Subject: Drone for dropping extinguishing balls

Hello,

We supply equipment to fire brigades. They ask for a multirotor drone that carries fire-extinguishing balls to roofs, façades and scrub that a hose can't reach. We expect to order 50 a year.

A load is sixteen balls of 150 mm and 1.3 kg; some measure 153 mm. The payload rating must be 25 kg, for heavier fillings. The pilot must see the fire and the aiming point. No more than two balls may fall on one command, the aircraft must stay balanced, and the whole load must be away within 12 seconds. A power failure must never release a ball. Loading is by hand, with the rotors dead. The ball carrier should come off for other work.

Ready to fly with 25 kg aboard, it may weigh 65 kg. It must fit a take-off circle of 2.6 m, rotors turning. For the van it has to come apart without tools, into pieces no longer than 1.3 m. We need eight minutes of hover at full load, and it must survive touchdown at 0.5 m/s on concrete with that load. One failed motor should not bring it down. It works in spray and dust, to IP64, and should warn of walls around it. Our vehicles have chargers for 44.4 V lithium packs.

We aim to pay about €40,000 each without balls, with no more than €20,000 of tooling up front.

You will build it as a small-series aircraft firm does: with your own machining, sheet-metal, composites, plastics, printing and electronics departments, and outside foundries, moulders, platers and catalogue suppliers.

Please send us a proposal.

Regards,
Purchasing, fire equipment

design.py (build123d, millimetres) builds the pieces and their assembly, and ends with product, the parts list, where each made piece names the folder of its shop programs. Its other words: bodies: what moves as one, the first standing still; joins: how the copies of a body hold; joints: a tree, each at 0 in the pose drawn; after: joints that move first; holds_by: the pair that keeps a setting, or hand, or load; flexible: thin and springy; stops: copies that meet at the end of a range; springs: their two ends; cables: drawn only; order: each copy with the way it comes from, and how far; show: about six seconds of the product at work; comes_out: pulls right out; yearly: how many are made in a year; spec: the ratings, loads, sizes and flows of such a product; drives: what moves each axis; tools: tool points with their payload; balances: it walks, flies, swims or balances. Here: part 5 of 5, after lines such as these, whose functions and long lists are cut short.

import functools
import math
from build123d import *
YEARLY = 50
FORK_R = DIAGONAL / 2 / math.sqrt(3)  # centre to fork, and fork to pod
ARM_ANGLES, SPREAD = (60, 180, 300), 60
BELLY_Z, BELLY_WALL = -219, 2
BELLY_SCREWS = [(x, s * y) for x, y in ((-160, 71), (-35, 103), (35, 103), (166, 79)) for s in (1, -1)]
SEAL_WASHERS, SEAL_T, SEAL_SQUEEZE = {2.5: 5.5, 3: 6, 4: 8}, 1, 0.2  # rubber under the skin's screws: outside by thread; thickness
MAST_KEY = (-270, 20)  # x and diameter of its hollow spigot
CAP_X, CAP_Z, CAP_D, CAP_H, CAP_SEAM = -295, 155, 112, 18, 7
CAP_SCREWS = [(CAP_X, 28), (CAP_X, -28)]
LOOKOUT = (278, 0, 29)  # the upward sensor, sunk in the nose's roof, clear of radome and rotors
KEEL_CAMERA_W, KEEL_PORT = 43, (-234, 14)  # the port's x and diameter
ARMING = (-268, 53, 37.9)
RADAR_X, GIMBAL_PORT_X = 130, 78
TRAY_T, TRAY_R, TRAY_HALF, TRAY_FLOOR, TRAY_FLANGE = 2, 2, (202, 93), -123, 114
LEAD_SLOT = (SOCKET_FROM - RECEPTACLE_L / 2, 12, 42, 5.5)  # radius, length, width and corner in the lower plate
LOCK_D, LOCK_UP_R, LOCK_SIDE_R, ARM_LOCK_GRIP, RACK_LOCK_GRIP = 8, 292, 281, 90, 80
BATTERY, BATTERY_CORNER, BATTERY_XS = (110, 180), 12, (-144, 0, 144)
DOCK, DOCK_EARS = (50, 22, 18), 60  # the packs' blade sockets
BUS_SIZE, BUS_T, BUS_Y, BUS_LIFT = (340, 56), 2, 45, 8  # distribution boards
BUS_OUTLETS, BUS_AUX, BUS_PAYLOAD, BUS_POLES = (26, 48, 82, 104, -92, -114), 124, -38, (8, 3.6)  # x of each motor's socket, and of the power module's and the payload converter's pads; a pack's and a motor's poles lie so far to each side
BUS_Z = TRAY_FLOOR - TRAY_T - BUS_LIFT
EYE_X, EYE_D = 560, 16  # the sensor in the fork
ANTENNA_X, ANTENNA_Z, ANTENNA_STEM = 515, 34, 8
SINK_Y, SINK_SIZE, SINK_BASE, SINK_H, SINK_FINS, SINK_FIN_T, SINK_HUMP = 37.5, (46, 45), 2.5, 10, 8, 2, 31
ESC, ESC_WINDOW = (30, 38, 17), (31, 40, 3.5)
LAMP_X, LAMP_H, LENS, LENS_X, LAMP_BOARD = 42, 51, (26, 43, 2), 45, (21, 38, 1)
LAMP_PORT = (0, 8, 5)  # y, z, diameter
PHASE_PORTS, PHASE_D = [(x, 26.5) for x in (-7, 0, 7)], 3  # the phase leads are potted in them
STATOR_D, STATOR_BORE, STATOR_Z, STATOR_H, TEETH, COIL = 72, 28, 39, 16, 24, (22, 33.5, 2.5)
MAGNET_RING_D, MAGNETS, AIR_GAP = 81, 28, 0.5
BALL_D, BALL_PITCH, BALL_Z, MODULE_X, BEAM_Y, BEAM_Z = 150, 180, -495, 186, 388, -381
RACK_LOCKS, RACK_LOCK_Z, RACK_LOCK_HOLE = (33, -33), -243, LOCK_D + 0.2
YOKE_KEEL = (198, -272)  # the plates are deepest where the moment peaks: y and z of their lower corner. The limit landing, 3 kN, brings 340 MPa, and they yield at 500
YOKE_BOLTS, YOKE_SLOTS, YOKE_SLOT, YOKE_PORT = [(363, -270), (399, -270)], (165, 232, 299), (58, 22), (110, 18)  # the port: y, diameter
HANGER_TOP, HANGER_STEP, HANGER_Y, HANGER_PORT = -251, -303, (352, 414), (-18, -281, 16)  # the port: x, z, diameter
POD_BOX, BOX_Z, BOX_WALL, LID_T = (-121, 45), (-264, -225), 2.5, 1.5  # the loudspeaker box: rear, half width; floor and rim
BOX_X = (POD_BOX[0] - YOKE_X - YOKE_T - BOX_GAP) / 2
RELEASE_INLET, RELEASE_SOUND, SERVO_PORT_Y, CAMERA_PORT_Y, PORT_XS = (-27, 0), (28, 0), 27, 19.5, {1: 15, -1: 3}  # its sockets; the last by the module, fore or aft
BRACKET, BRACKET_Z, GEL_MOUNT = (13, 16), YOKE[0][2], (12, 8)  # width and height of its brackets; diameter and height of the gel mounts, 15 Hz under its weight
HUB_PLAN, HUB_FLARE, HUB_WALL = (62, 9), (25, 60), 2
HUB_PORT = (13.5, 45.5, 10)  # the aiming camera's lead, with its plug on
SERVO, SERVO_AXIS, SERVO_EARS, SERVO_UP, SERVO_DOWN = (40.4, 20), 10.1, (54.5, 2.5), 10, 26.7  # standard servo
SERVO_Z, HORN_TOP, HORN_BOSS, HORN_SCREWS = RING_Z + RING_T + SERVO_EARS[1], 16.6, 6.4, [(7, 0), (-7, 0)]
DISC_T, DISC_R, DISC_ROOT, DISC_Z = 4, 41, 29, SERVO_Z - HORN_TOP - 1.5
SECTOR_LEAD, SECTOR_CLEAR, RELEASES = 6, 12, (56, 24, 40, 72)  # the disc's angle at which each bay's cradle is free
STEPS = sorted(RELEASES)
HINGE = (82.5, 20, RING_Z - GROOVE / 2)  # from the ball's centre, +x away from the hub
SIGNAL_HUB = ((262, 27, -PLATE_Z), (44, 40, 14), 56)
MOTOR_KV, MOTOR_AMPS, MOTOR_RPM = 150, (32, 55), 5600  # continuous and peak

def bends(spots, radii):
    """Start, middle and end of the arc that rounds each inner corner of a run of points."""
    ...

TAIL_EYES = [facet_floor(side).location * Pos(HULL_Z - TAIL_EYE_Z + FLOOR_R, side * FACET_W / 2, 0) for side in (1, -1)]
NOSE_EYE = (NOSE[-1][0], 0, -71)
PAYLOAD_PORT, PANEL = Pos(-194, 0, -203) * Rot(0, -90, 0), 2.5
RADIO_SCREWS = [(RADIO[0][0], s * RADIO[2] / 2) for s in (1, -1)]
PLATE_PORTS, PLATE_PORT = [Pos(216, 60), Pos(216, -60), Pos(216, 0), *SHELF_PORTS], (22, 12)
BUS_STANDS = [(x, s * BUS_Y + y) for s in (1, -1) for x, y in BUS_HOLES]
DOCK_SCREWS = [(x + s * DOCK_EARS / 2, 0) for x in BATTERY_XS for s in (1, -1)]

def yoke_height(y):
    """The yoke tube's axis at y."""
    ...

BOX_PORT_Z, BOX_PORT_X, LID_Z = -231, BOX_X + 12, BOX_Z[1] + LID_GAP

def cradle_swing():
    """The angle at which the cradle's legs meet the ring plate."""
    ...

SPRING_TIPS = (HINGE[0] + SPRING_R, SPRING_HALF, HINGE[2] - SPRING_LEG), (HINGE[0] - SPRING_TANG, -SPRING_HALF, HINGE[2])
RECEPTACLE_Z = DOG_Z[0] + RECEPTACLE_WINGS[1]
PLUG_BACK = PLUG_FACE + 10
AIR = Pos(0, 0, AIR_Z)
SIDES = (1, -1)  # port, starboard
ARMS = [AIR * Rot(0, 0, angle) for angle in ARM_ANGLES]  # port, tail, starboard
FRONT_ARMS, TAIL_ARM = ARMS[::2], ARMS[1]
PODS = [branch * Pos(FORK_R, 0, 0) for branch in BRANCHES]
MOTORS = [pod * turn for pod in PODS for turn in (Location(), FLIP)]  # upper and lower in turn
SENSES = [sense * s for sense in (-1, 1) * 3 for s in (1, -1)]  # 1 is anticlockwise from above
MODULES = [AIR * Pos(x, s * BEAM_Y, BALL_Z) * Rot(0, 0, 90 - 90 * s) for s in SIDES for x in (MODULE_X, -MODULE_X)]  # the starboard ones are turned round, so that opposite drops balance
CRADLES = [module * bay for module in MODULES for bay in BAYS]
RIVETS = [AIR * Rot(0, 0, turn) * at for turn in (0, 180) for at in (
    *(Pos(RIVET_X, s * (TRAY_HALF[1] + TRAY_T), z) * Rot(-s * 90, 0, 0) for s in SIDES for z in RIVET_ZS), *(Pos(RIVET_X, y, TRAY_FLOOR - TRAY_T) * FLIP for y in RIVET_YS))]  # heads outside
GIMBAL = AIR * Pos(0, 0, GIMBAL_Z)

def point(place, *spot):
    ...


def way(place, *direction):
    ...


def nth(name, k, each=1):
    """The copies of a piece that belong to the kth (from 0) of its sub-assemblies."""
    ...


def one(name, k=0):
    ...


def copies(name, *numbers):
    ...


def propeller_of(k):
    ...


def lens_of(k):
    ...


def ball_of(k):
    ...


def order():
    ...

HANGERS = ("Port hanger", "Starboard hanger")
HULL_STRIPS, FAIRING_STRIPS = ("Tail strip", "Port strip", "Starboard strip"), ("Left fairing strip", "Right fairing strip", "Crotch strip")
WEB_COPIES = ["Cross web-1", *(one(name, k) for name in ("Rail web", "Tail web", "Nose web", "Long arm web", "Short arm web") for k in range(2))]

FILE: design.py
def joins():
    # Gaskets and gel pads are self-adhesive. Mast, radome, heat sinks and lamp housings are bedded in silicone.
    # Shells and fairings are bonded for good to their strips, with toughened acrylic; what is serviced is reached through nose, belly, battery wells and arm sockets.
    # Webs, tubes and clamps are bonded with toughened epoxy. Screws in metal go in with medium thread-locker, which seals them.
    glued = lambda to, *names: [[name, to, "glue"] for name in names]
    found = [*glued("Upper shell-1", "Lower shell-1", "Mast-1", *nth("Deck gasket", 0, 3), *nth("Deck collar", 0, 3), *nth("Mast seat", 0, 2), "Upper nose gasket-1", *copies("Lock seal", 1, 3)),
             *glued("Lower shell-1", "Lower nose gasket-1", "Nose bracket-1", *nth("Nut block", 0, len(BELLY_SCREWS)), *nth("Front hull block", 0, 2), "Tail hull block-1"),
             *glued("Lower shell-1", *map(one, HULL_STRIPS)), *glued("Upper shell-1", *map(one, HULL_STRIPS)),
             *glued("Lower shell-1", *nth("Tail sensor", 0, 2), *nth("Sensor bezel", 0, 2), "Keel camera-1"), *glued("Tail hull block-1", "Lock seal-2"), *glued("Mast-1", "GNSS antenna-1"),
             *glued("Nose-1", *nth("Flush sensor", 0, 2), *nth("Gill filter", 0, 2)), *glued("Keel plate-1", "Mount gasket-1"),
             *glued("Front belly cover-1", "Rear belly cover-1", "Radar-1", "Belly gasket-1"), *glued("Rear belly cover-1", "Belly gasket-1"),
             *glued("Lower plate-1", *nth("Lead liner", 0, 3), *nth("Port liner", 0, len(PLATE_PORTS)), *WEB_COPIES), *glued("Upper plate-1", *WEB_COPIES), *glued("Avionics shelf-1", *copies("Port liner", 6, 7)),
             *glued("Yoke plate-1", *nth("Pin collar", 0, 2)), *glued("Yoke plate-2", *nth("Yoke liner", 0, 2)),
             *(join for plate in nth("Yoke plate", 0, 2) for join in glued(plate, *nth("Yoke tube", 0, 2), *nth("Gimbal bracket", 0, 2), *map(one, HANGERS))),
             *glued("Speaker box-1", "Loudspeaker-1"), *glued("Speaker lid-1", "Lid gasket-1"), *glued("Upper fairing-2", "Blanking plug-1"),
             *([name, "Nose bracket-1", "press"] for name in nth("Bracket insert", 0, 2)), *([one("Gimbal insert", k), one("Gimbal bracket", k // 2), "press"] for k in range(4)),
             *([one("Small clinch nut", k), "Battery tray-1" if k < len(DOCK_SCREWS) else "Avionics shelf-1", "press"] for k in range(len(DOCK_SCREWS + RADIO_SCREWS))),
             *([one("Tray rivet", k), one("Tray bulkhead", 2 * k // len(RIVETS)), "stake"] for k in range(len(RIVETS))),
             *([one("Standoff", k), "Battery tray-1", "press"] for k in range(len(BUS_STANDS))), *([one("Battery", k), "Upper plate-1", "snap"] for k in range(3)),
             *([one("Gel pad", k), other, "glue"] for k in range(4) for other in ("Avionics shelf-1", "Flight controller-1")),
             *([one("Shell insert", k), one("Nut block", k), "press"] for k in range(len(BELLY_SCREWS))),
             *([name, "Speaker box-1", "press"] for name in nth("Box insert", 0, 8) + nth("Ear insert", 0, 2)), *([one("Rack lock pin", k), "Yoke plate-2", "snap"] for k in range(2)),
             *([one("Antenna", k), one("Upper fairing", 2 * k), "glue"] for k in range(2)), *([one("Sensor hood", k), one("Fork sensor", 2 * k), "glue"] for k in range(2))]
    for k in range(2):
        found += [*glued(one("Brace", k), *nth("Brace sleeve", k, 2)), *glued(one("Beam", k), one(HANGERS[k]), one("Clamp cap", 4 + k), *nth("Module hub", k, 2), *nth("Clamp cap", k, 2)),
                  *glued(one("Arm socket", 2 * k), one("Long arm web", k), one("Short arm web", k)), *glued(one(HANGERS[k]), *nth("Hanger sleeve", k, 2)),
                  [one("Hanger grommet", k), one(HANGERS[k]), "press"]]
    for k in range(3):
        spar, upper, lower, band = (one(name, k) for name in ("Spar", "Upper fairing", "Lower fairing", "Root band"))
        found += [*glued(spar, one("Fork node", k), one("Arm plug", k), one("Lead guide", k), band), *glued(lower, upper, one("Fork sensor", k)), *glued(band, upper, lower, one("Root gasket", k)),
                  *(join for half in (lower, upper) for join in glued(half, *(one(name, k) for name in FAIRING_STRIPS))),
                  [one("Long dowel", k), one("Fork node", k), "press"], [one("Arm lock pin", k), one("Arm socket", k), "snap"]]
    for k in range(6):
        branch, barrel, spigot, node = one("Branch", k), one("Pod barrel", k), one("Pod spigot", k), one("Fork node", k // 2)
        found += [*glued(branch, node, spigot, one("Upper fairing", k // 2), one("Lower fairing", k // 2)), *glued(one("Lamp housing", k), lens_of(k)),
                  *glued(barrel, spigot, one("Lamp board", k), one("Lamp housing", k), *nth("Heat sink", k, 2)),
                  [one("Short dowel", k), node, "press"], [one("Short dowel", 6 + k), spigot, "press"], [one("Short dowel", 12 + k), barrel, "press"]]
    for k in range(12):
        base, bell, shaft = (one(name, k) for name in ("Motor base", "Motor bell", "Motor shaft"))
        found += [[one("Speed controller", k), one("Heat sink", k), "glue"], [one("Stator", k), base, "glue"], [one("Magnet ring", k), bell, "glue"], [shaft, bell, "press"],
                  [one("Shaft screw", k), shaft, "glue"], *([screw, bell, "glue"] for screw in nth("Propeller screw", k, 2)),  # thread-locker
                  [one("Circlip", k), shaft, "snap"], *([ring, base, "press"] for ring in nth("Bearing outer ring", k, 2)), *glued(shaft, *nth("Bearing inner ring", k, 2))]
    for k, name in enumerate([*nth("Module hub", 0, 4), *map(one, HANGERS)]):
        found += [[insert, name, "press"] for insert in nth("Clamp insert", k, 4)]
    for k in range(4):
        found += [*([insert, one("Module hub", k), "press"] for insert in nth("Hub insert", k, 4)), *glued(one("Ring plate", k), *nth("Ball pad", k, 8)), *glued(one("Module stand", k), *nth("Foot shoe", k, 4)),
                  [one("Disc bearing outer ring", k), one("Release disc", k), "glue"], [one("Disc bearing inner ring", k), one("Module base", k), "glue"],
                  [one("Cable bush", k), one("Ring plate", k), "press"], [one("Beam plug", k), one("Beam", k // 2), "press"]]
    return found + [[one("Hinge sleeve", k), one("Cradle", k), "glue"] for k in range(16)]


def lead(d, colour, *corners):
    """A cable along straight runs between corners, each bent to 3.4 diameters."""
    run = [Vector(corner) for corner in corners]
    marks = [run[0], *(spot for arc in bends(run, [3.4 * d] * len(run)) for spot in arc[::2]), run[-1]]
    heads = [(b - a).normalized() for a, b in zip(run, run[1:]) for _ in "ab"]
    return {"d": d, "finish": f"{colour} rubber", "through": [["airframe", [round(v, 2) for v in spot], [round(v, 4) for v in head]] for spot, head in zip(marks, heads)]}


def via(place, *corners):
    return [point(place, *corner) for corner in corners]


def power_leads():
    pads, dock, (pack_pole, motor_pole), found = BUS_Z - BUS_T, TRAY_FLOOR - TRAY_T - DOCK[2], BUS_POLES, []
    for s, arm in zip(SIDES, FRONT_ARMS):
        for pole, colour in ((1, "red"), (-1, "black")):
            found += [lead(5, colour, *via(AIR * Pos(x + pole * pack_pole, 0, 0), (0, s * 5, dock), (0, s * 5, dock - 18), (0, s * BUS_Y, dock - 18), (0, s * BUS_Y, pads))) for x in BATTERY_XS]
            for k, outlet in enumerate(BUS_OUTLETS):
                x = outlet + pole * motor_pole
                if k < 4:
                    slot = s * (13.2 - 8.8 * k - 2.2 * pole)
                    run = [*via(AIR, (x, s * BUS_Y, -172), (x, s * 104, -172), (x + 8, s * 126, -116)), *via(arm, (LEAD_SLOT[0] + 2.3, slot, -56), (LEAD_SLOT[0] + 2.3, slot, RECEPTACLE_Z))]
                else:
                    y, low = s * (4.4 + 8.8 * (k - 4) - 2.2 * pole), -176 + 2.2 * pole + 8.8 * (k - 4)
                    run = via(AIR, (x, s * BUS_Y, low), (-180, y, low), (-LEAD_SLOT[0] - 2.3, y, -140), (-LEAD_SLOT[0] - 2.3, y, RECEPTACLE_Z))
                found.append(lead(4, colour, point(AIR, x, s * BUS_Y, pads - 8), *run))
        found.append(lead(4, "black", *via(AIR, (BUS_AUX, s * BUS_Y, pads), (BUS_AUX, s * BUS_Y, -173), (218.3, s * 2.5, -173), (218.3, s * 2.5, -19), (240, s * 4 - 14, -19))))
        found.append(lead(4, "black", *via(AIR, (BUS_PAYLOAD, s * BUS_Y, pads), (BUS_PAYLOAD, s * BUS_Y, -178), (-44, s * 12, -202), (-18, s * 12, -202))))
    found += [lead(4, "red", *via(AIR, (-18, -2.2, -203), (-180, -2.2, -203))),  # from the payload converter to the rack's and the gimbal's sockets
              lead(3, "red", *via(AIR, (10, 2.2, -196), (10, 2.2, -184), (GIMBAL_PORT_X, 2.2, -184), (GIMBAL_PORT_X, 2.2, BELLY_Z + 14)))]
    hub = SIGNAL_HUB[0][0] - SIGNAL_HUB[1][0] / 2
    return found + [lead(2.5, "grey", *via(AIR, (x + 18, y, dock), (x + 18, y, -168), (213.5, y, -168), (213.5, y, -17), (hub, 14 + y, -17))) for x, y in zip(BATTERY_XS, (3, 0, -3))]


def arm_leads():
    found = []
    for k, motor in enumerate(MOTORS):
        arm, hand, level = ARMS[k // 4], 1 if k // 2 % 2 else -1, -1 if k % 2 else 1
        for d, colour, trunk, side, z, x in ((4, "red", 8.3, -5, 8.3, 6), (4, "black", 13, 5, 8.3, -6), (2, "white", 7.5, -4, 12, 0)):
            turn = FORK_R + (trunk * math.cos(math.radians(SPREAD)) - side) / math.sin(math.radians(SPREAD))
            y = hand * side * level
            found.append(lead(d, colour, *via(arm, (PLUG_BACK, hand * trunk, level * z), (turn, hand * trunk, level * z)), *via(motor, (x, y, z), (x, SINK_Y - ESC[2], z))))
        found += [lead(PHASE_D, "black", *via(motor, (x, y, ESC[1] / 2), (x, y, STATOR_Z - COIL[2]))) for x, y in PHASE_PORTS]
    found += [lead(2.5, "grey", *via(pod, (12, SINK_Y - ESC[2], LAMP_PORT[1]), (12, *LAMP_PORT[:2]), (LAMP_X, *LAMP_PORT[:2]))) for pod in PODS]
    found += [lead(3, "grey", *via(arm, (PLUG_BACK, 12.5, -13), (FORK_R - 34, 12.5, -13), (FORK_R - 4, 0, -2), (FORK_R + 40, 0, -2), (EYE_X - 18, 0, 0))) for arm in ARMS]
    found += [lead(2.5, "black", *via(arm, (PLUG_BACK, -12.5, 13), (FORK_R - 34, -12.5, 13), (FORK_R - 4, 0, 2), (ANTENNA_X, 0, 2), (ANTENNA_X, 0, ANTENNA_Z - 9))) for arm in FRONT_ARMS]
    return found


def signal_leads():
    hub, slot = SIGNAL_HUB[0][2] + SIGNAL_HUB[1][2], LEAD_SLOT[0] - 2.3
    from_hub = lambda x, y, z: ((x, y, hub), (x, y, z))
    aft = lambda s, z, y: ((213.7, s * y, z), (213.7, s * y, -42 - z), (209, s * 102, -42 - z), (-210, s * 102, -42 - z))  # down through a port, and along under the tray's flange
    down = lambda x, start, top, end, low: [(x, start, top), (x, math.copysign(57.5, start), top), (x, math.copysign(57.5, start), low), (x, end, low)]  # through the shelf's ports
    runs = [(3, down(259, -45, -19, -47.25, -75)), (3, down(259, 47, -19, 47.25, -75)),
            (3, [(288, 47.25, -76), (288, 70, -76), (288, 70, -99), (288, 32, -99)]), (3, [(262, -9, -21), (262, 7, -21)]),
            (3, down(250, -45, -19, -32, -101)), (3, down(250, 47, -19, 32, -101)),  # the radio's supply and video
            (3, [(284, 20, -21), (335, 12, -21), (380, 0, NOSE_EYE[2]), (NOSE_EYE[0] - 16, 0, NOSE_EYE[2])]), (2.5, [*from_hub(280, 20, -3), (*LOOKOUT[:2], -3), (*LOOKOUT[:2], LOOKOUT[2] - 16)]),
            (4, [*from_hub(270, 12, 10), *aft(-1, 10, 55), (-slot, -12, -56), (-slot, -12, RECEPTACLE_Z)]),
            (2.5, [*from_hub(276, 34, 18), *aft(1, 18, 54), (-252, 76, -40), (-262, 66, 0), (*ARMING[:2], 14), (*ARMING[:2], ARMING[2] - 9)]),
            (3, [*from_hub(276, 16, 18), *aft(-1, 18, 60), (-258, -72, -40), (-262, -66, 0), (MAST_KEY[0], -50, 33), (MAST_KEY[0], 0, 33), (MAST_KEY[0], 0, 56), (CAP_X, 0, 128), (CAP_X, 0, CAP_Z)]),
            (3, [*from_hub(246, 36, 2), (218.3, 54, 2), (218.3, 54, -178), (170, 14, -180), (-160, 0, -180), (KEEL_PORT[0], 0, -128), (KEEL_PORT[0], 0, -160)]),
            (4, [*from_hub(252, 40, 6), (218.3, 59.5, 6), (218.3, 59.5, -178), (150, 35, -178), (-60, 20, -187), (-140, 2.2, -203), (-180, 2.2, -203)]),
            (3, [*from_hub(258, 44, 10), (218.3, 65, 10), (218.3, 65, -178), (RADAR_X, 0, -182), (RADAR_X, 0, BELLY_Z + 14)]),
            (4, [*from_hub(246, 11, 4), (218.3, -56, 4), (218.3, -56, -178), (GIMBAL_PORT_X, -10, -180), (GIMBAL_PORT_X, -2.2, BELLY_Z + 14)]),
            *((2.5, [point(at, 0, 0, -12), point(at, 0, 0, -26), (-222, s * 34, -140), (KEEL_PORT[0], s * 4, -138), (KEEL_PORT[0], s * 4, -160)]) for s, at in zip(SIDES, TAIL_EYES))]
    found = [lead(d, "grey", *via(AIR, *corners)) for d, corners in runs]
    for s, arm in zip(SIDES, FRONT_ARMS):
        found += [lead(4, "grey", *via(AIR, *from_hub(264, 27 + s * 6, 22), (213.7, s * 65, 22), (213.7, s * 65, -48), (200, s * 128, -54)), *via(arm, (slot, -s * 12, -54), (slot, -s * 12, RECEPTACLE_Z))),
                  lead(2.5, "black", *via(AIR, (242, s * 20, -98), (228, s * 20, -98), (226, s * 78, -80), (196, s * 126, -62)), *via(arm, (slot, -s * 4, -62), (slot, -s * 4, RECEPTACLE_Z)))]
    return found


def rack_leads():
    found, (port_x, port_z, _), port_y = [], HANGER_PORT, YOKE_PORT[0]
    for module, (s, end) in zip(MODULES, [(s, end) for s in SIDES for end in (1, -1)]):
        for across, socket, tail in ((-1, SERVO_PORT_Y, [(0, -1.7, SERVO_Z + SERVO_DOWN)]), (1, CAMERA_PORT_Y, [(0, 1.7, 72), (*HUB_PORT[:2], 26), (*HUB_PORT[:2], -38), (5, 12, -38)])):
            x, z, port, y = BOX_PORT_X + 2.2 * end, BOX_PORT_Z + 2.2 * across, yoke_height(port_y) + 2 * across, s * (BEAM_Y + 1.7 * across)
            found.append(lead(3, "black", *via(AIR, (BOX_X + PORT_XS[end], s * socket, z), (x, s * 35, z), (x, s * 60, z), (-62, s * (port_y + 2 * end), port), (port_x + 2 * end, s * (port_y + 2 * end), port),
                                               *((port_x + 2.2 * end, s * run, port_z + 2.2 * across) for run in (344, 372)),
                                               (2 * end, y, -330), (2 * end, y, BEAM_Z), (end * MODULE_X, y, BEAM_Z)), *via(module, *tail)))
    return [*found, lead(5, "black", *via(AIR, (-218, 0, -203), (-236, 0, -203), (-236, 0, -238), (-170, 0, -238), (-140, 0, BOX_PORT_Z), (BOX_X + RELEASE_INLET[0], 0, BOX_PORT_Z))),
            lead(4, "black", *via(AIR, (GIMBAL_PORT_X, 0, BELLY_Z - 24), (GIMBAL_PORT_X, 0, YOKE_KEEL[1] - 4), (19, 0, YOKE_KEEL[1] - 4))),
            lead(1.5, "red", *via(AIR * Pos(BOX_X, 0, 0), (*RELEASE_SOUND, BOX_PORT_Z), (33.2, 0, BOX_PORT_Z), (33.2, 0, -250), (22, 0, BOX_Z[0] + BOX_WALL + 9)))]


def made(material, finish, *names):
    return {name: {"folder": name.lower().replace(" ", "_"), "material": material, "finish": finish} for name in names}


def bought(what, material, finish, grams, **more):
    return {"bought": what, "material": material, "finish": finish, "grams": grams, **more}


def thread(d, pitch, start, end, male=False):
    return {"male": male, "d": d, "pitch": pitch, "from": list(start), "to": list(end)}


RED, BLACK, GREY = "#c0281e paint", "black paint", "#8d9194 paint"
ANODISED, PLASTIC = "black anodised", "black plastic"
STATOR_KIT = f"brushless outrunner stator {STATOR_D} x {STATOR_H}, 24 slots, {MOTOR_KV} rpm/V, 12S, {MOTOR_AMPS[0]} A, {MOTOR_AMPS[1]} A peak"
SERVO_UNIT = "waterproof serial-bus servo 40 x 20, IP67, metal gears, position feedback, round aluminium horn, 12 V, 1.5 A and 2 N m at stall"
GIMBAL_UNIT, KEEL_UNIT = "three-axis gimbal camera, 36x zoom, direct-drive motors, 12 V 12 W", "downward vision camera, CAN, 5 V 1.5 W"
SCREWS = {"ISO7380 M2.5x6": ["Avionics screw", "Servo screw"], "ISO7380 M2.5x8": ["Lamp screw", "Nose screw"], "ISO7380 M2.5x16": ["Shell screw"], "ISO4762 M2.5x8": ["Heat sink screw"],
          "ISO7380 M3x6": ["Dock screw", "Radio screw", "Box screw", "Camera screw", "Gimbal screw"], "ISO7380 M3x8": ["Board screw", "Radome screw"], "ISO7380 M3x12": ["Hinge screw"],
          "ISO10642 M3x8": ["Chin screw"], "ISO10642 M3x10": ["Base screw"], "ISO4762 M3x4": ["Disc screw"], "ISO4762 M3x12": ["Belly screw", "Receptacle screw"], "ISO4762 M3x14": ["Propeller screw"],
          "ISO7380 M4x10": ["Socket screw", "Shaft screw", "Frame bolt", "Shelf bolt"], "ISO7380 M4x12": ["Ear screw", "Hull screw"], "ISO7380 M4x25": ["Mast screw"],
          "ISO4762 M4x16": ["Clamp screw"], "ISO4762 M4x50": ["Module bolt"], "ISO7089 M4": ["Clamp washer"], "ISO7380 M5x12": ["Post screw"],
          "ISO10642 M5x16": ["Keel screw"], "ISO4762 M5x35": ["Brace bolt"], "ISO4762 M5x90": ["Hanger bolt"], "ISO4762 M6x16": ["Mount bolt"], "ISO7040 M5": ["Lock nut"]}
STANDARD = {"CLINCH M3": ["Small clinch nut"], "STANDOFF M3x10": ["Standoff"], "ORING 79x1.5": ["Base seal"],
            "INSERT M3x5": ["Shell insert", "Box insert", "Bracket insert", "Gimbal insert"], "INSERT M4x8": ["Clamp insert", "Hub insert", "Ear insert"],
            "ISO2338 4x40": ["Short dowel"], "ISO2338 4x50": ["Long dowel"],
            "BEARING 6900": ["Bearing outer ring", "Bearing inner ring"], "BEARING 6803": ["Disc bearing outer ring", "Disc bearing inner ring"]}
ROTOR_NAMES = [f"{level} rotor {k + 1}" for k in range(6) for level in ("upper", "lower")]
SWING, FALL = cradle_swing(), 400
RATED, PEAK = (round(amps * 30 / math.pi / MOTOR_KV, 1) for amps in MOTOR_AMPS)


def spinning(turns, seconds, **moves):
    return {"move": {name: sense * 360 * turns for name, sense in zip(ROTOR_NAMES, SENSES)} | {name.replace("_", " "): to for name, to in moves.items()}, "seconds": seconds, "steady": True}


product = {
    "name": "III fire-extinguishing ball drone",
    "yearly": YEARLY,
    "pieces": {
        **made("PC-ABS V0", RED, "Upper shell", "Lower shell", "Upper fairing", "Lower fairing"), **made("PA12", RED, "Nose", "Mast", "Sensor hood", "Sensor bezel"),
        **made("PA12", BLACK, "Front belly cover", "Rear belly cover", "Lamp housing", *HANGERS, "Speaker box", "Module hub", "Module base", "Clamp cap", "Yoke liner", "Gimbal bracket"),
        **made("PA12", "grey plastic", "Nose bracket", "Lead liner", "Port liner", "Deck collar", "Mast seat", "Front hull block", "Tail hull block", "Nut block", "Lead guide", "Release disc"),
        **made("PA12", "grey plastic", *HULL_STRIPS, *FAIRING_STRIPS),
        **made("foam", "black rubber", "Deck gasket", "Root gasket", "Upper nose gasket", "Lower nose gasket", "Belly gasket", "Mount gasket", "Lid gasket", "Lock seal", "Pin collar"),
        **made("aluminium 7075-T6", ANODISED, "Upper plate", "Lower plate", "Rail web", "Cross web", "Tail web", "Nose web", "Long arm web", "Short arm web", "Keel plate", "Yoke plate", "Ring plate", "Propeller plate"),
        **made("aluminium 5052-H32", ANODISED, "Avionics shelf", "Battery tray", "Tray bulkhead", "Speaker lid"), **made("aluminium 6061-T4", ANODISED, "Module stand"),
        **made("aluminium 6061-T6", ANODISED, "Belly mount", "Pod barrel", "Pod spigot", "Motor base", "Motor bell", "Brace", "Beam", "Yoke tube"),
        **made("aluminium 6061-T6", "aluminium", "Arm socket", "Frame spacer", "Keel post", "Spar", "Fork node", "Brace sleeve", "Hanger sleeve", "Hinge sleeve"),
        **made("aluminium 6061-T6", RED, "Branch"), **made("PA12", GREY, "Root band"), **made("aluminium 6063-T6", ANODISED, "Heat sink"),
        **made("stainless steel 303", "stainless steel", "Motor shaft"), **made("spring steel", "zinc steel", "Cradle spring"),
        "Cradle": {"folder": "cradle", "material": "stainless spring steel 301", "finish": "blackened steel", "flexible": True},
        **made("acetal (POM)", PLASTIC, "Hinge block", "Disc coupler"), **made("rubber EPDM", "black rubber", "Ball pad", "Foot shoe"),
        **made("FR4", "green plastic", "Distribution board", "Release board"), **made("FR4", "white plastic", "Lamp board"),
        "White lens": {"folder": "lens", "material": "acrylic", "finish": "#f2f2f2 plastic"}, "Green lens": {"folder": "lens", "material": "acrylic", "finish": "#4cc41c plastic"},
        **{name: {"bought": what, "finish": "blackened steel"} for what, names in SCREWS.items() for name in names}, **{name: {"bought": what} for what, names in STANDARD.items() for name in names},
        "Tray rivet": bought("blind rivet 4 x 8, dome, aluminium, grip 3 to 5", "aluminium", "aluminium", 0.6, set=True),
        "Circlip": bought("shaft circlip DIN 471 10 x 1, groove 9.6 x 1.1", "spring steel", "blackened spring steel", 0.43),
        "Wave washer": bought("three-turn crest-to-crest wave spring 10 x 14 x 0.3, for 10 mm shaft, 80 N at 3.15, free 4.95", "spring steel", "bright steel", 0.5, flexible=True),
        **{f"{hand} propeller": bought(f"carbon propeller 26 x 8.5, {hand}, balanced to G6.3, 10 pilot, 2 x M3 on 20", "carbon fibre", PLASTIC, 68) for hand in ("CW", "CCW")},
        "Stator": bought(STATOR_KIT, "electrical steel M270-35A", "steel", 154), "Windings": bought(STATOR_KIT, "copper", "copper", 77),
        "Magnet ring": bought(f"outrunner rotor ring {MAGNET_RING_D} x {STATOR_H}, 28 NdFeB magnets", "steel", "steel", 97),
        "Speed controller": bought("brushless speed controller, 12S, 60 A, potted, CAN, with 12 V 0.3 A lamp output", "epoxy", PLASTIC, 45),
        "Battery": bought("hard-cased lithium-polymer pack 12S 44.4 V 16 Ah 15C, keyed, with management board, shunt, thermistor, CAN, switch and 200 A fuse", "PC-ABS", PLASTIC, 4000),
        "Battery dock": bought("blade socket with lead-in funnel, 2 poles of 200 A, 4 data contacts", "PA6", PLASTIC, 28),
        "Arm receptacle": bought("keyed blind-mate receptacle, front-mounted, 8 x 60 A, 8 signal, 1 coaxial", "PA6", PLASTIC, 45), "Arm plug": bought("keyed blind-mate plug, 8 x 60 A, 8 signal, 1 coaxial", "PA6", PLASTIC, 40),
        "Arm lock pin": bought(f"ball lock pin 8 x {ARM_LOCK_GRIP}, round handle, stainless, 28 kN double shear", "stainless steel 304", "grey plastic", 48),
        "Rack lock pin": bought(f"ball lock pin 8 x {RACK_LOCK_GRIP}, round handle, stainless, 28 kN double shear", "stainless steel 304", PLASTIC, 45),
        "Flight controller": bought("flight controller with three inertial units and 3.3 V relay outputs, on its carrier, 5 V 3 W", "aluminium", "dark grey paint", 75),
        "Gel pad": bought("self-adhesive damping pad 12 x 12 x 4", "silicone", "blue rubber", 0.6),
        "Radio": bought("5.7 GHz data and video radio with fan, Ethernet and analogue video inputs, 12 V 10 W", "aluminium", "dark grey paint", 95),
        "Power module": bought("power module, 12S in, fused outputs 2 x 5 V 5 A and 12 V 3 A", "aluminium", "aluminium", 55),
        "Payload converter": bought("potted converter, 12S in, soft-started 12 V outputs of 8 A and 2 A, each with an electronic fuse", "aluminium", "aluminium", 50),
        "Signal hub": bought("CAN, video and power hub, 20 keyed sockets, 5 V, with a through line for a logic output", "PC-ABS", PLASTIC, 25),
        "GNSS antenna": bought("RTK antenna, receiver and compass, CAN, 5 V 1 W", "ASA", PLASTIC, 130, threads=[thread(3, 0.5, (x - CAP_X, y, 0), (x - CAP_X, y, 8)) for x, y in CAP_SCREWS]),
        "Flush sensor": bought("laser range sensor, 16 mm flush barrel, CAN, 5 V 0.5 W", "PC", PLASTIC, 8), "Fork sensor": bought("laser range sensor, 16 mm barrel, CAN, 5 V 0.5 W", "PC", PLASTIC, 12),
        "Tail sensor": bought("obstacle radar 40 x 22, CAN, 5 V 1 W", "PC", PLASTIC, 15), "Radar": bought("radar altimeter, CAN, 5 V 1.5 W", "PC", PLASTIC, 30),
        "Keel camera": bought(KEEL_UNIT, "PC-ABS", "#8d9194 plastic", 55), "Keel camera window": bought(KEEL_UNIT, "glass", PLASTIC, 4),
        "Antenna": bought("stub antenna 5.7 GHz", "ABS", PLASTIC, 14), "Blanking plug": bought("hole plug 8", "PA6", "#c0281e plastic", 0.5),
        **{name: bought(f"EPDM sealing washer {d} x {SEAL_WASHERS[d]} x {SEAL_T}", "rubber EPDM", "black rubber", 0.03) for name, d in (("Sealing washer", 2.5), ("Belly washer", 3), ("Chin washer", 3), ("Hull washer", 4))},
        "Gill filter": bought("vent membrane 41 x 46, acrylic copolymer on nylon cloth, self-adhesive rim, IP67", "PA6", PLASTIC, 0.5),
        "Side grommet": bought("split EPDM grommet for a 12 notch, 4 leads of 3", "rubber EPDM", "black rubber", 0.8), "Rear grommet": bought("split EPDM grommet for a 12 notch, 1 lead of 5", "rubber EPDM", "black rubber", 0.9),
        "Hanger grommet": bought(f"split EPDM grommet for a {HANGER_PORT[2]} hole in a wall of {HUB_WALL}, 4 leads of 3", "rubber EPDM", "black rubber", 1.3),
        "Gel mount": bought("gel mount 12 x 8, M3 stud and socket, 1.5 N/mm", "steel", "blue rubber", 2, threads=[thread(3, 0.5, (0, 0, 0), (0, 0, 5), True), thread(3, 0.5, (0, 0, -GEL_MOUNT[1]), (0, 0, 4 - GEL_MOUNT[1]))]),
        "Beam plug": bought("finned round tube insert 30 x 1", "HDPE", PLASTIC, 2.5), "Cable bush": bought("split cable bush for a 10 hole, bore 3.4", "PA6", PLASTIC, 0.4),
        "Arming button": bought("sealed safety button, M12 barrel, 9 deep, momentary, 24 V 2 A", "stainless steel 304", "stainless steel", 7, threads=[thread(12, 0.75, (0, 0, 0), (0, 0, -9), True)]),
        "Button nut": bought("panel nut M12 x 0.75", "brass", "nickel", 1, threads=[thread(12, 0.75, (0, 0, 0), (0, 0, 2))]),
        "Payload socket": bought("sealed circular socket GX16, 8 pins, 5 A a pin", "zinc", "nickel", 11.5, threads=[thread(16, 1, (0, 0, -PANEL), (0, 0, 9), True)]),
        "Socket nut": bought("panel nut M16 x 1", "brass", "nickel", 1.4, threads=[thread(16, 1, (0, 0, 0), (0, 0, 2))]),
        "Payload plug": bought("sealed circular plug GX16, 8 pins, 5 A a pin", "zinc", PLASTIC, 15, threads=[thread(16, 1, (0, 0, 3), (0, 0, 9))]),
        "Loudspeaker": bought("waterproof loudspeaker 57 mm, 8 ohm, 3 W", "steel", PLASTIC, 45), "Aiming camera": bought("potted aiming camera, IP67, analogue video, 5 V 0.6 W", "PC-ABS", PLASTIC, 12),
        "Servo": bought(SERVO_UNIT, "PA6-GF30", PLASTIC, 59),
        "Servo horn": bought(SERVO_UNIT, "aluminium", "aluminium", 5, threads=[thread(3, 0.5, (x, y, HORN_TOP), (x, y, SERVO_UP + 1.7)) for x, y in HORN_SCREWS]),
        **{name: bought(GIMBAL_UNIT, "aluminium", BLACK, grams) for name, grams in (("Gimbal base", 90), ("Gimbal pan arm", 110), ("Gimbal roll fork", 100), ("Gimbal camera", 350))},
        **{name: bought("fire-extinguishing ball 150 mm, dry powder, 1.3 kg", "PVC", colour, 1300, prop=True) for name, colour in (("Yellow ball", "#d2d44e plastic"), ("Pink ball", "#e3b3c6 plastic"))}},
    "bodies": {
        "airframe": ["Lower plate-1"],
        **{name: [*(one(piece, k) for piece in ("Motor bell", "Magnet ring", "Motor shaft", "Circlip", "Wave washer", "Propeller plate", "Shaft screw")), propeller_of(k),
                  *nth("Bearing inner ring", k, 2), *nth("Propeller screw", k, 2)] for k, name in enumerate(ROTOR_NAMES)},
        **{f"disc {k + 1}": [one("Release disc", k), one("Disc coupler", k), one("Disc bearing outer ring", k), one("Servo horn", k), *nth("Disc screw", k, 2)] for k in range(4)},
        **{f"cradle {k + 1}": [one("Cradle", k), one("Hinge sleeve", k)] for k in range(16)}, **{f"ball {k + 1}": [ball_of(k)] for k in range(16)},
        "pan arm": ["Gimbal pan arm-1"], "roll fork": ["Gimbal roll fork-1"], "camera": ["Gimbal camera-1"]},
    "joins": joins(),
    "joints": [
        *({"name": name, "type": "hinge", "on": "airframe", "moves": name, "at": point(at, 0, 0, STATOR_Z), "axis": [0, 0, 1]} for name, at in zip(ROTOR_NAMES, MOTORS)),
        *({"name": f"disc {k + 1}", "type": "hinge", "on": "airframe", "moves": f"disc {k + 1}", "at": point(at, 0, 0, DISC_Z), "axis": [0, 0, 1], "range": [0, STEPS[-1]]} for k, at in enumerate(MODULES)),
        *({"name": f"cradle {k + 1}", "type": "hinge", "on": "airframe", "moves": f"cradle {k + 1}", "at": point(at, HINGE[0], 0, HINGE[2]), "axis": way(at, 0, -1, 0), "range": [0, SWING],
           "after": {f"disc {k // 4 + 1}": RELEASES[k % 4]}, "holds_by": [one("Cradle", k), one("Release disc", k // 4)]} for k, at in enumerate(CRADLES)),
        *({"name": f"ball {k + 1}", "type": "slide", "on": "airframe", "moves": f"ball {k + 1}", "at": point(at, 0, 0, 0), "axis": [0, 0, -1], "range": [0, FALL],
           "after": {f"disc {k // 4 + 1}": RELEASES[k % 4], f"cradle {k + 1}": SWING}, "holds_by": [ball_of(k), one("Cradle", k)], "comes_out": True} for k, at in enumerate(CRADLES)),
        *({"name": name, "type": "hinge", "on": on, "moves": moves, "at": point(GIMBAL, 0, 0, 0), "axis": axis, "range": span} for name, on, moves, axis, span in (
            ("pan", "airframe", "pan arm", [0, 0, 1], [-170, 170]), ("roll", "pan arm", "roll fork", [1, 0, 0], [-25, 25]), ("tilt", "roll fork", "camera", [0, -1, 0], [-110, 60])))],
    "stops": [{"joint": f"cradle {k + 1}", "at": at, "between": [one("Cradle", k), one(other, k // 4)]} for k in range(16) for at, other in ((0, "Module base"), (SWING, "Ring plate"))],
    "springs": [{"copy": one("Cradle spring", k), "from": ["airframe", point(at, *SPRING_TIPS[0])], "to": [f"cradle {k + 1}", point(at, *SPRING_TIPS[1])]} for k, at in enumerate(CRADLES)],
    "drives": [
        *({"joint": name, "by": [one("Stator", k), one("Magnet ring", k)], "rated": RATED, "peak": PEAK, "speed": 6 * MOTOR_RPM} for k, name in enumerate(ROTOR_NAMES)),
        *({"joint": f"disc {k + 1}", "by": [one("Servo", k), one("Servo horn", k)], "rated": 0.7, "peak": 2, "speed": 375} for k in range(4)),
        *({"joint": joint, "by": [f"Gimbal {fixed}-1", f"Gimbal {moving}-1"], "rated": rated, "peak": 2 * rated, "speed": 180} for joint, fixed, moving, rated in (
            ("pan", "base", "pan arm", 0.2), ("roll", "pan arm", "roll fork", 0.15), ("tilt", "roll fork", "camera", 0.15)))],
    "tools": [{"on": "Belly mount-1", "at": point(AIR, 0, 0, RACK_LOCK_Z), "payload_kg": 25}],
    "balances": True,
    # Main rail: three packs in parallel, 44.4 V, 195 A in loaded hover (11 minutes) and 520 A at full thrust, each behind its own switch and 200 A fuse; from each dock 10 AWG to both distribution boards,
    #   and a CAN lead to the signal hub, by which the flight controller reads that pack's current, charge, cell voltages and temperature.
    # Motors: each board feeds the four speed controllers (60 A) of its side's front arm and two of the tail's, each through a 60 A fuse, an XT60 and a 12 AWG pair of its own; three phase leads to each stator.
    #   They are sensorless and have no brake, encoder or fan. Each takes its command over a white CAN lead from the signal hub; the upper one in each pod feeds the lamp board with 12 V, 0.15 A.
    # Auxiliary rails: a fused 5 A outlet on each board feeds the power module. Its 5 V, 5 A rails run the flight controller and, through the hub, the GNSS antenna, range sensors, radars and keel camera;
    #   its 12 V, 3 A rail only the radio with its fan (0.9 A).
    # Payload rails: a second fused 5 A outlet on each board feeds the payload converter. Its 8 A output goes to the rack's socket (6.6 A at most), its 2 A output to the gimbal's (1 A; it has its own drivers,
    #   encoders and slip ring). Each starts softly and trips by itself, so a short in the payload leaves radio and flight controller alone. The cameras' video goes through the hub to the radio.
    # Rack: 12 V on two pins each way, CAN, release enable and video, from the payload plug to the release board. It ramps 12 V onto the four servos in 7 ms (1.5 A each at stall, each behind a resettable fuse),
    #   reads back their angles, and makes 5 V, 1.2 A for itself, the aiming cameras and the loudspeaker. The release enable is a 3.3 V output of the flight controller, 0.6 mA, led through the hub;
    #   it is apart from arming, so the rack is loaded with the rotors dead.
    # Stop: the button on the deck is an input that the flight controller reads only on the ground. Until it is pressed no motor can be armed, and pressing it starts none: the pilot arms and stops them by radio,
    #   with the crew clear. The packs' switches, which that stop also opens over CAN, cut the main rail.
    # Leads are tied to the frame and the yoke, and end in plugs except on the boards' pack and auxiliary pads, which are soldered on the bench; ties and plugs aren't drawn
    "cables": [*power_leads(), *arm_leads(), *signal_leads(), *rack_leads()],
    "order": order(),
    "show": [spinning(3, 1, pan=-90, tilt=-20, roll=10), spinning(5, 0.7, pan=-40, tilt=-90, roll=0, disc_3=STEPS[0], disc_2=STEPS[0]),
             spinning(6, 0.3, cradle_10=SWING, cradle_6=SWING), spinning(8, 0.5, ball_10=FALL, ball_6=FALL), spinning(9, 0.4, cradle_10=0, cradle_6=0, disc_1=STEPS[0], disc_4=STEPS[0]),
             spinning(10, 0.3, cradle_2=SWING, cradle_14=SWING), spinning(12, 0.5, ball_2=FALL, ball_14=FALL), spinning(13, 0.4, cradle_2=0, cradle_14=0, disc_3=STEPS[1], disc_2=STEPS[1]),
             spinning(14, 0.3, cradle_11=SWING, cradle_7=SWING), spinning(16, 0.5, ball_11=FALL, ball_7=FALL), spinning(19, 1.1, cradle_11=0, cradle_7=0, pan=90, tilt=-30)],
    # Only the motors' varnished windings and the IP67 servos and aiming cameras stand in the air; the modules drain through their bases.
    "spec": {"grams": 31200, "volts": 44.4, "ip": 64,
             "loads": [{"on": "Pod barrel-1", "newtons": 180, "way": [0, 0, 1]}, {"on": "Belly mount-1", "newtons": 500}, {"on": "Foot shoe-1", "newtons": 390, "way": [0, 0, 1]}]},
}
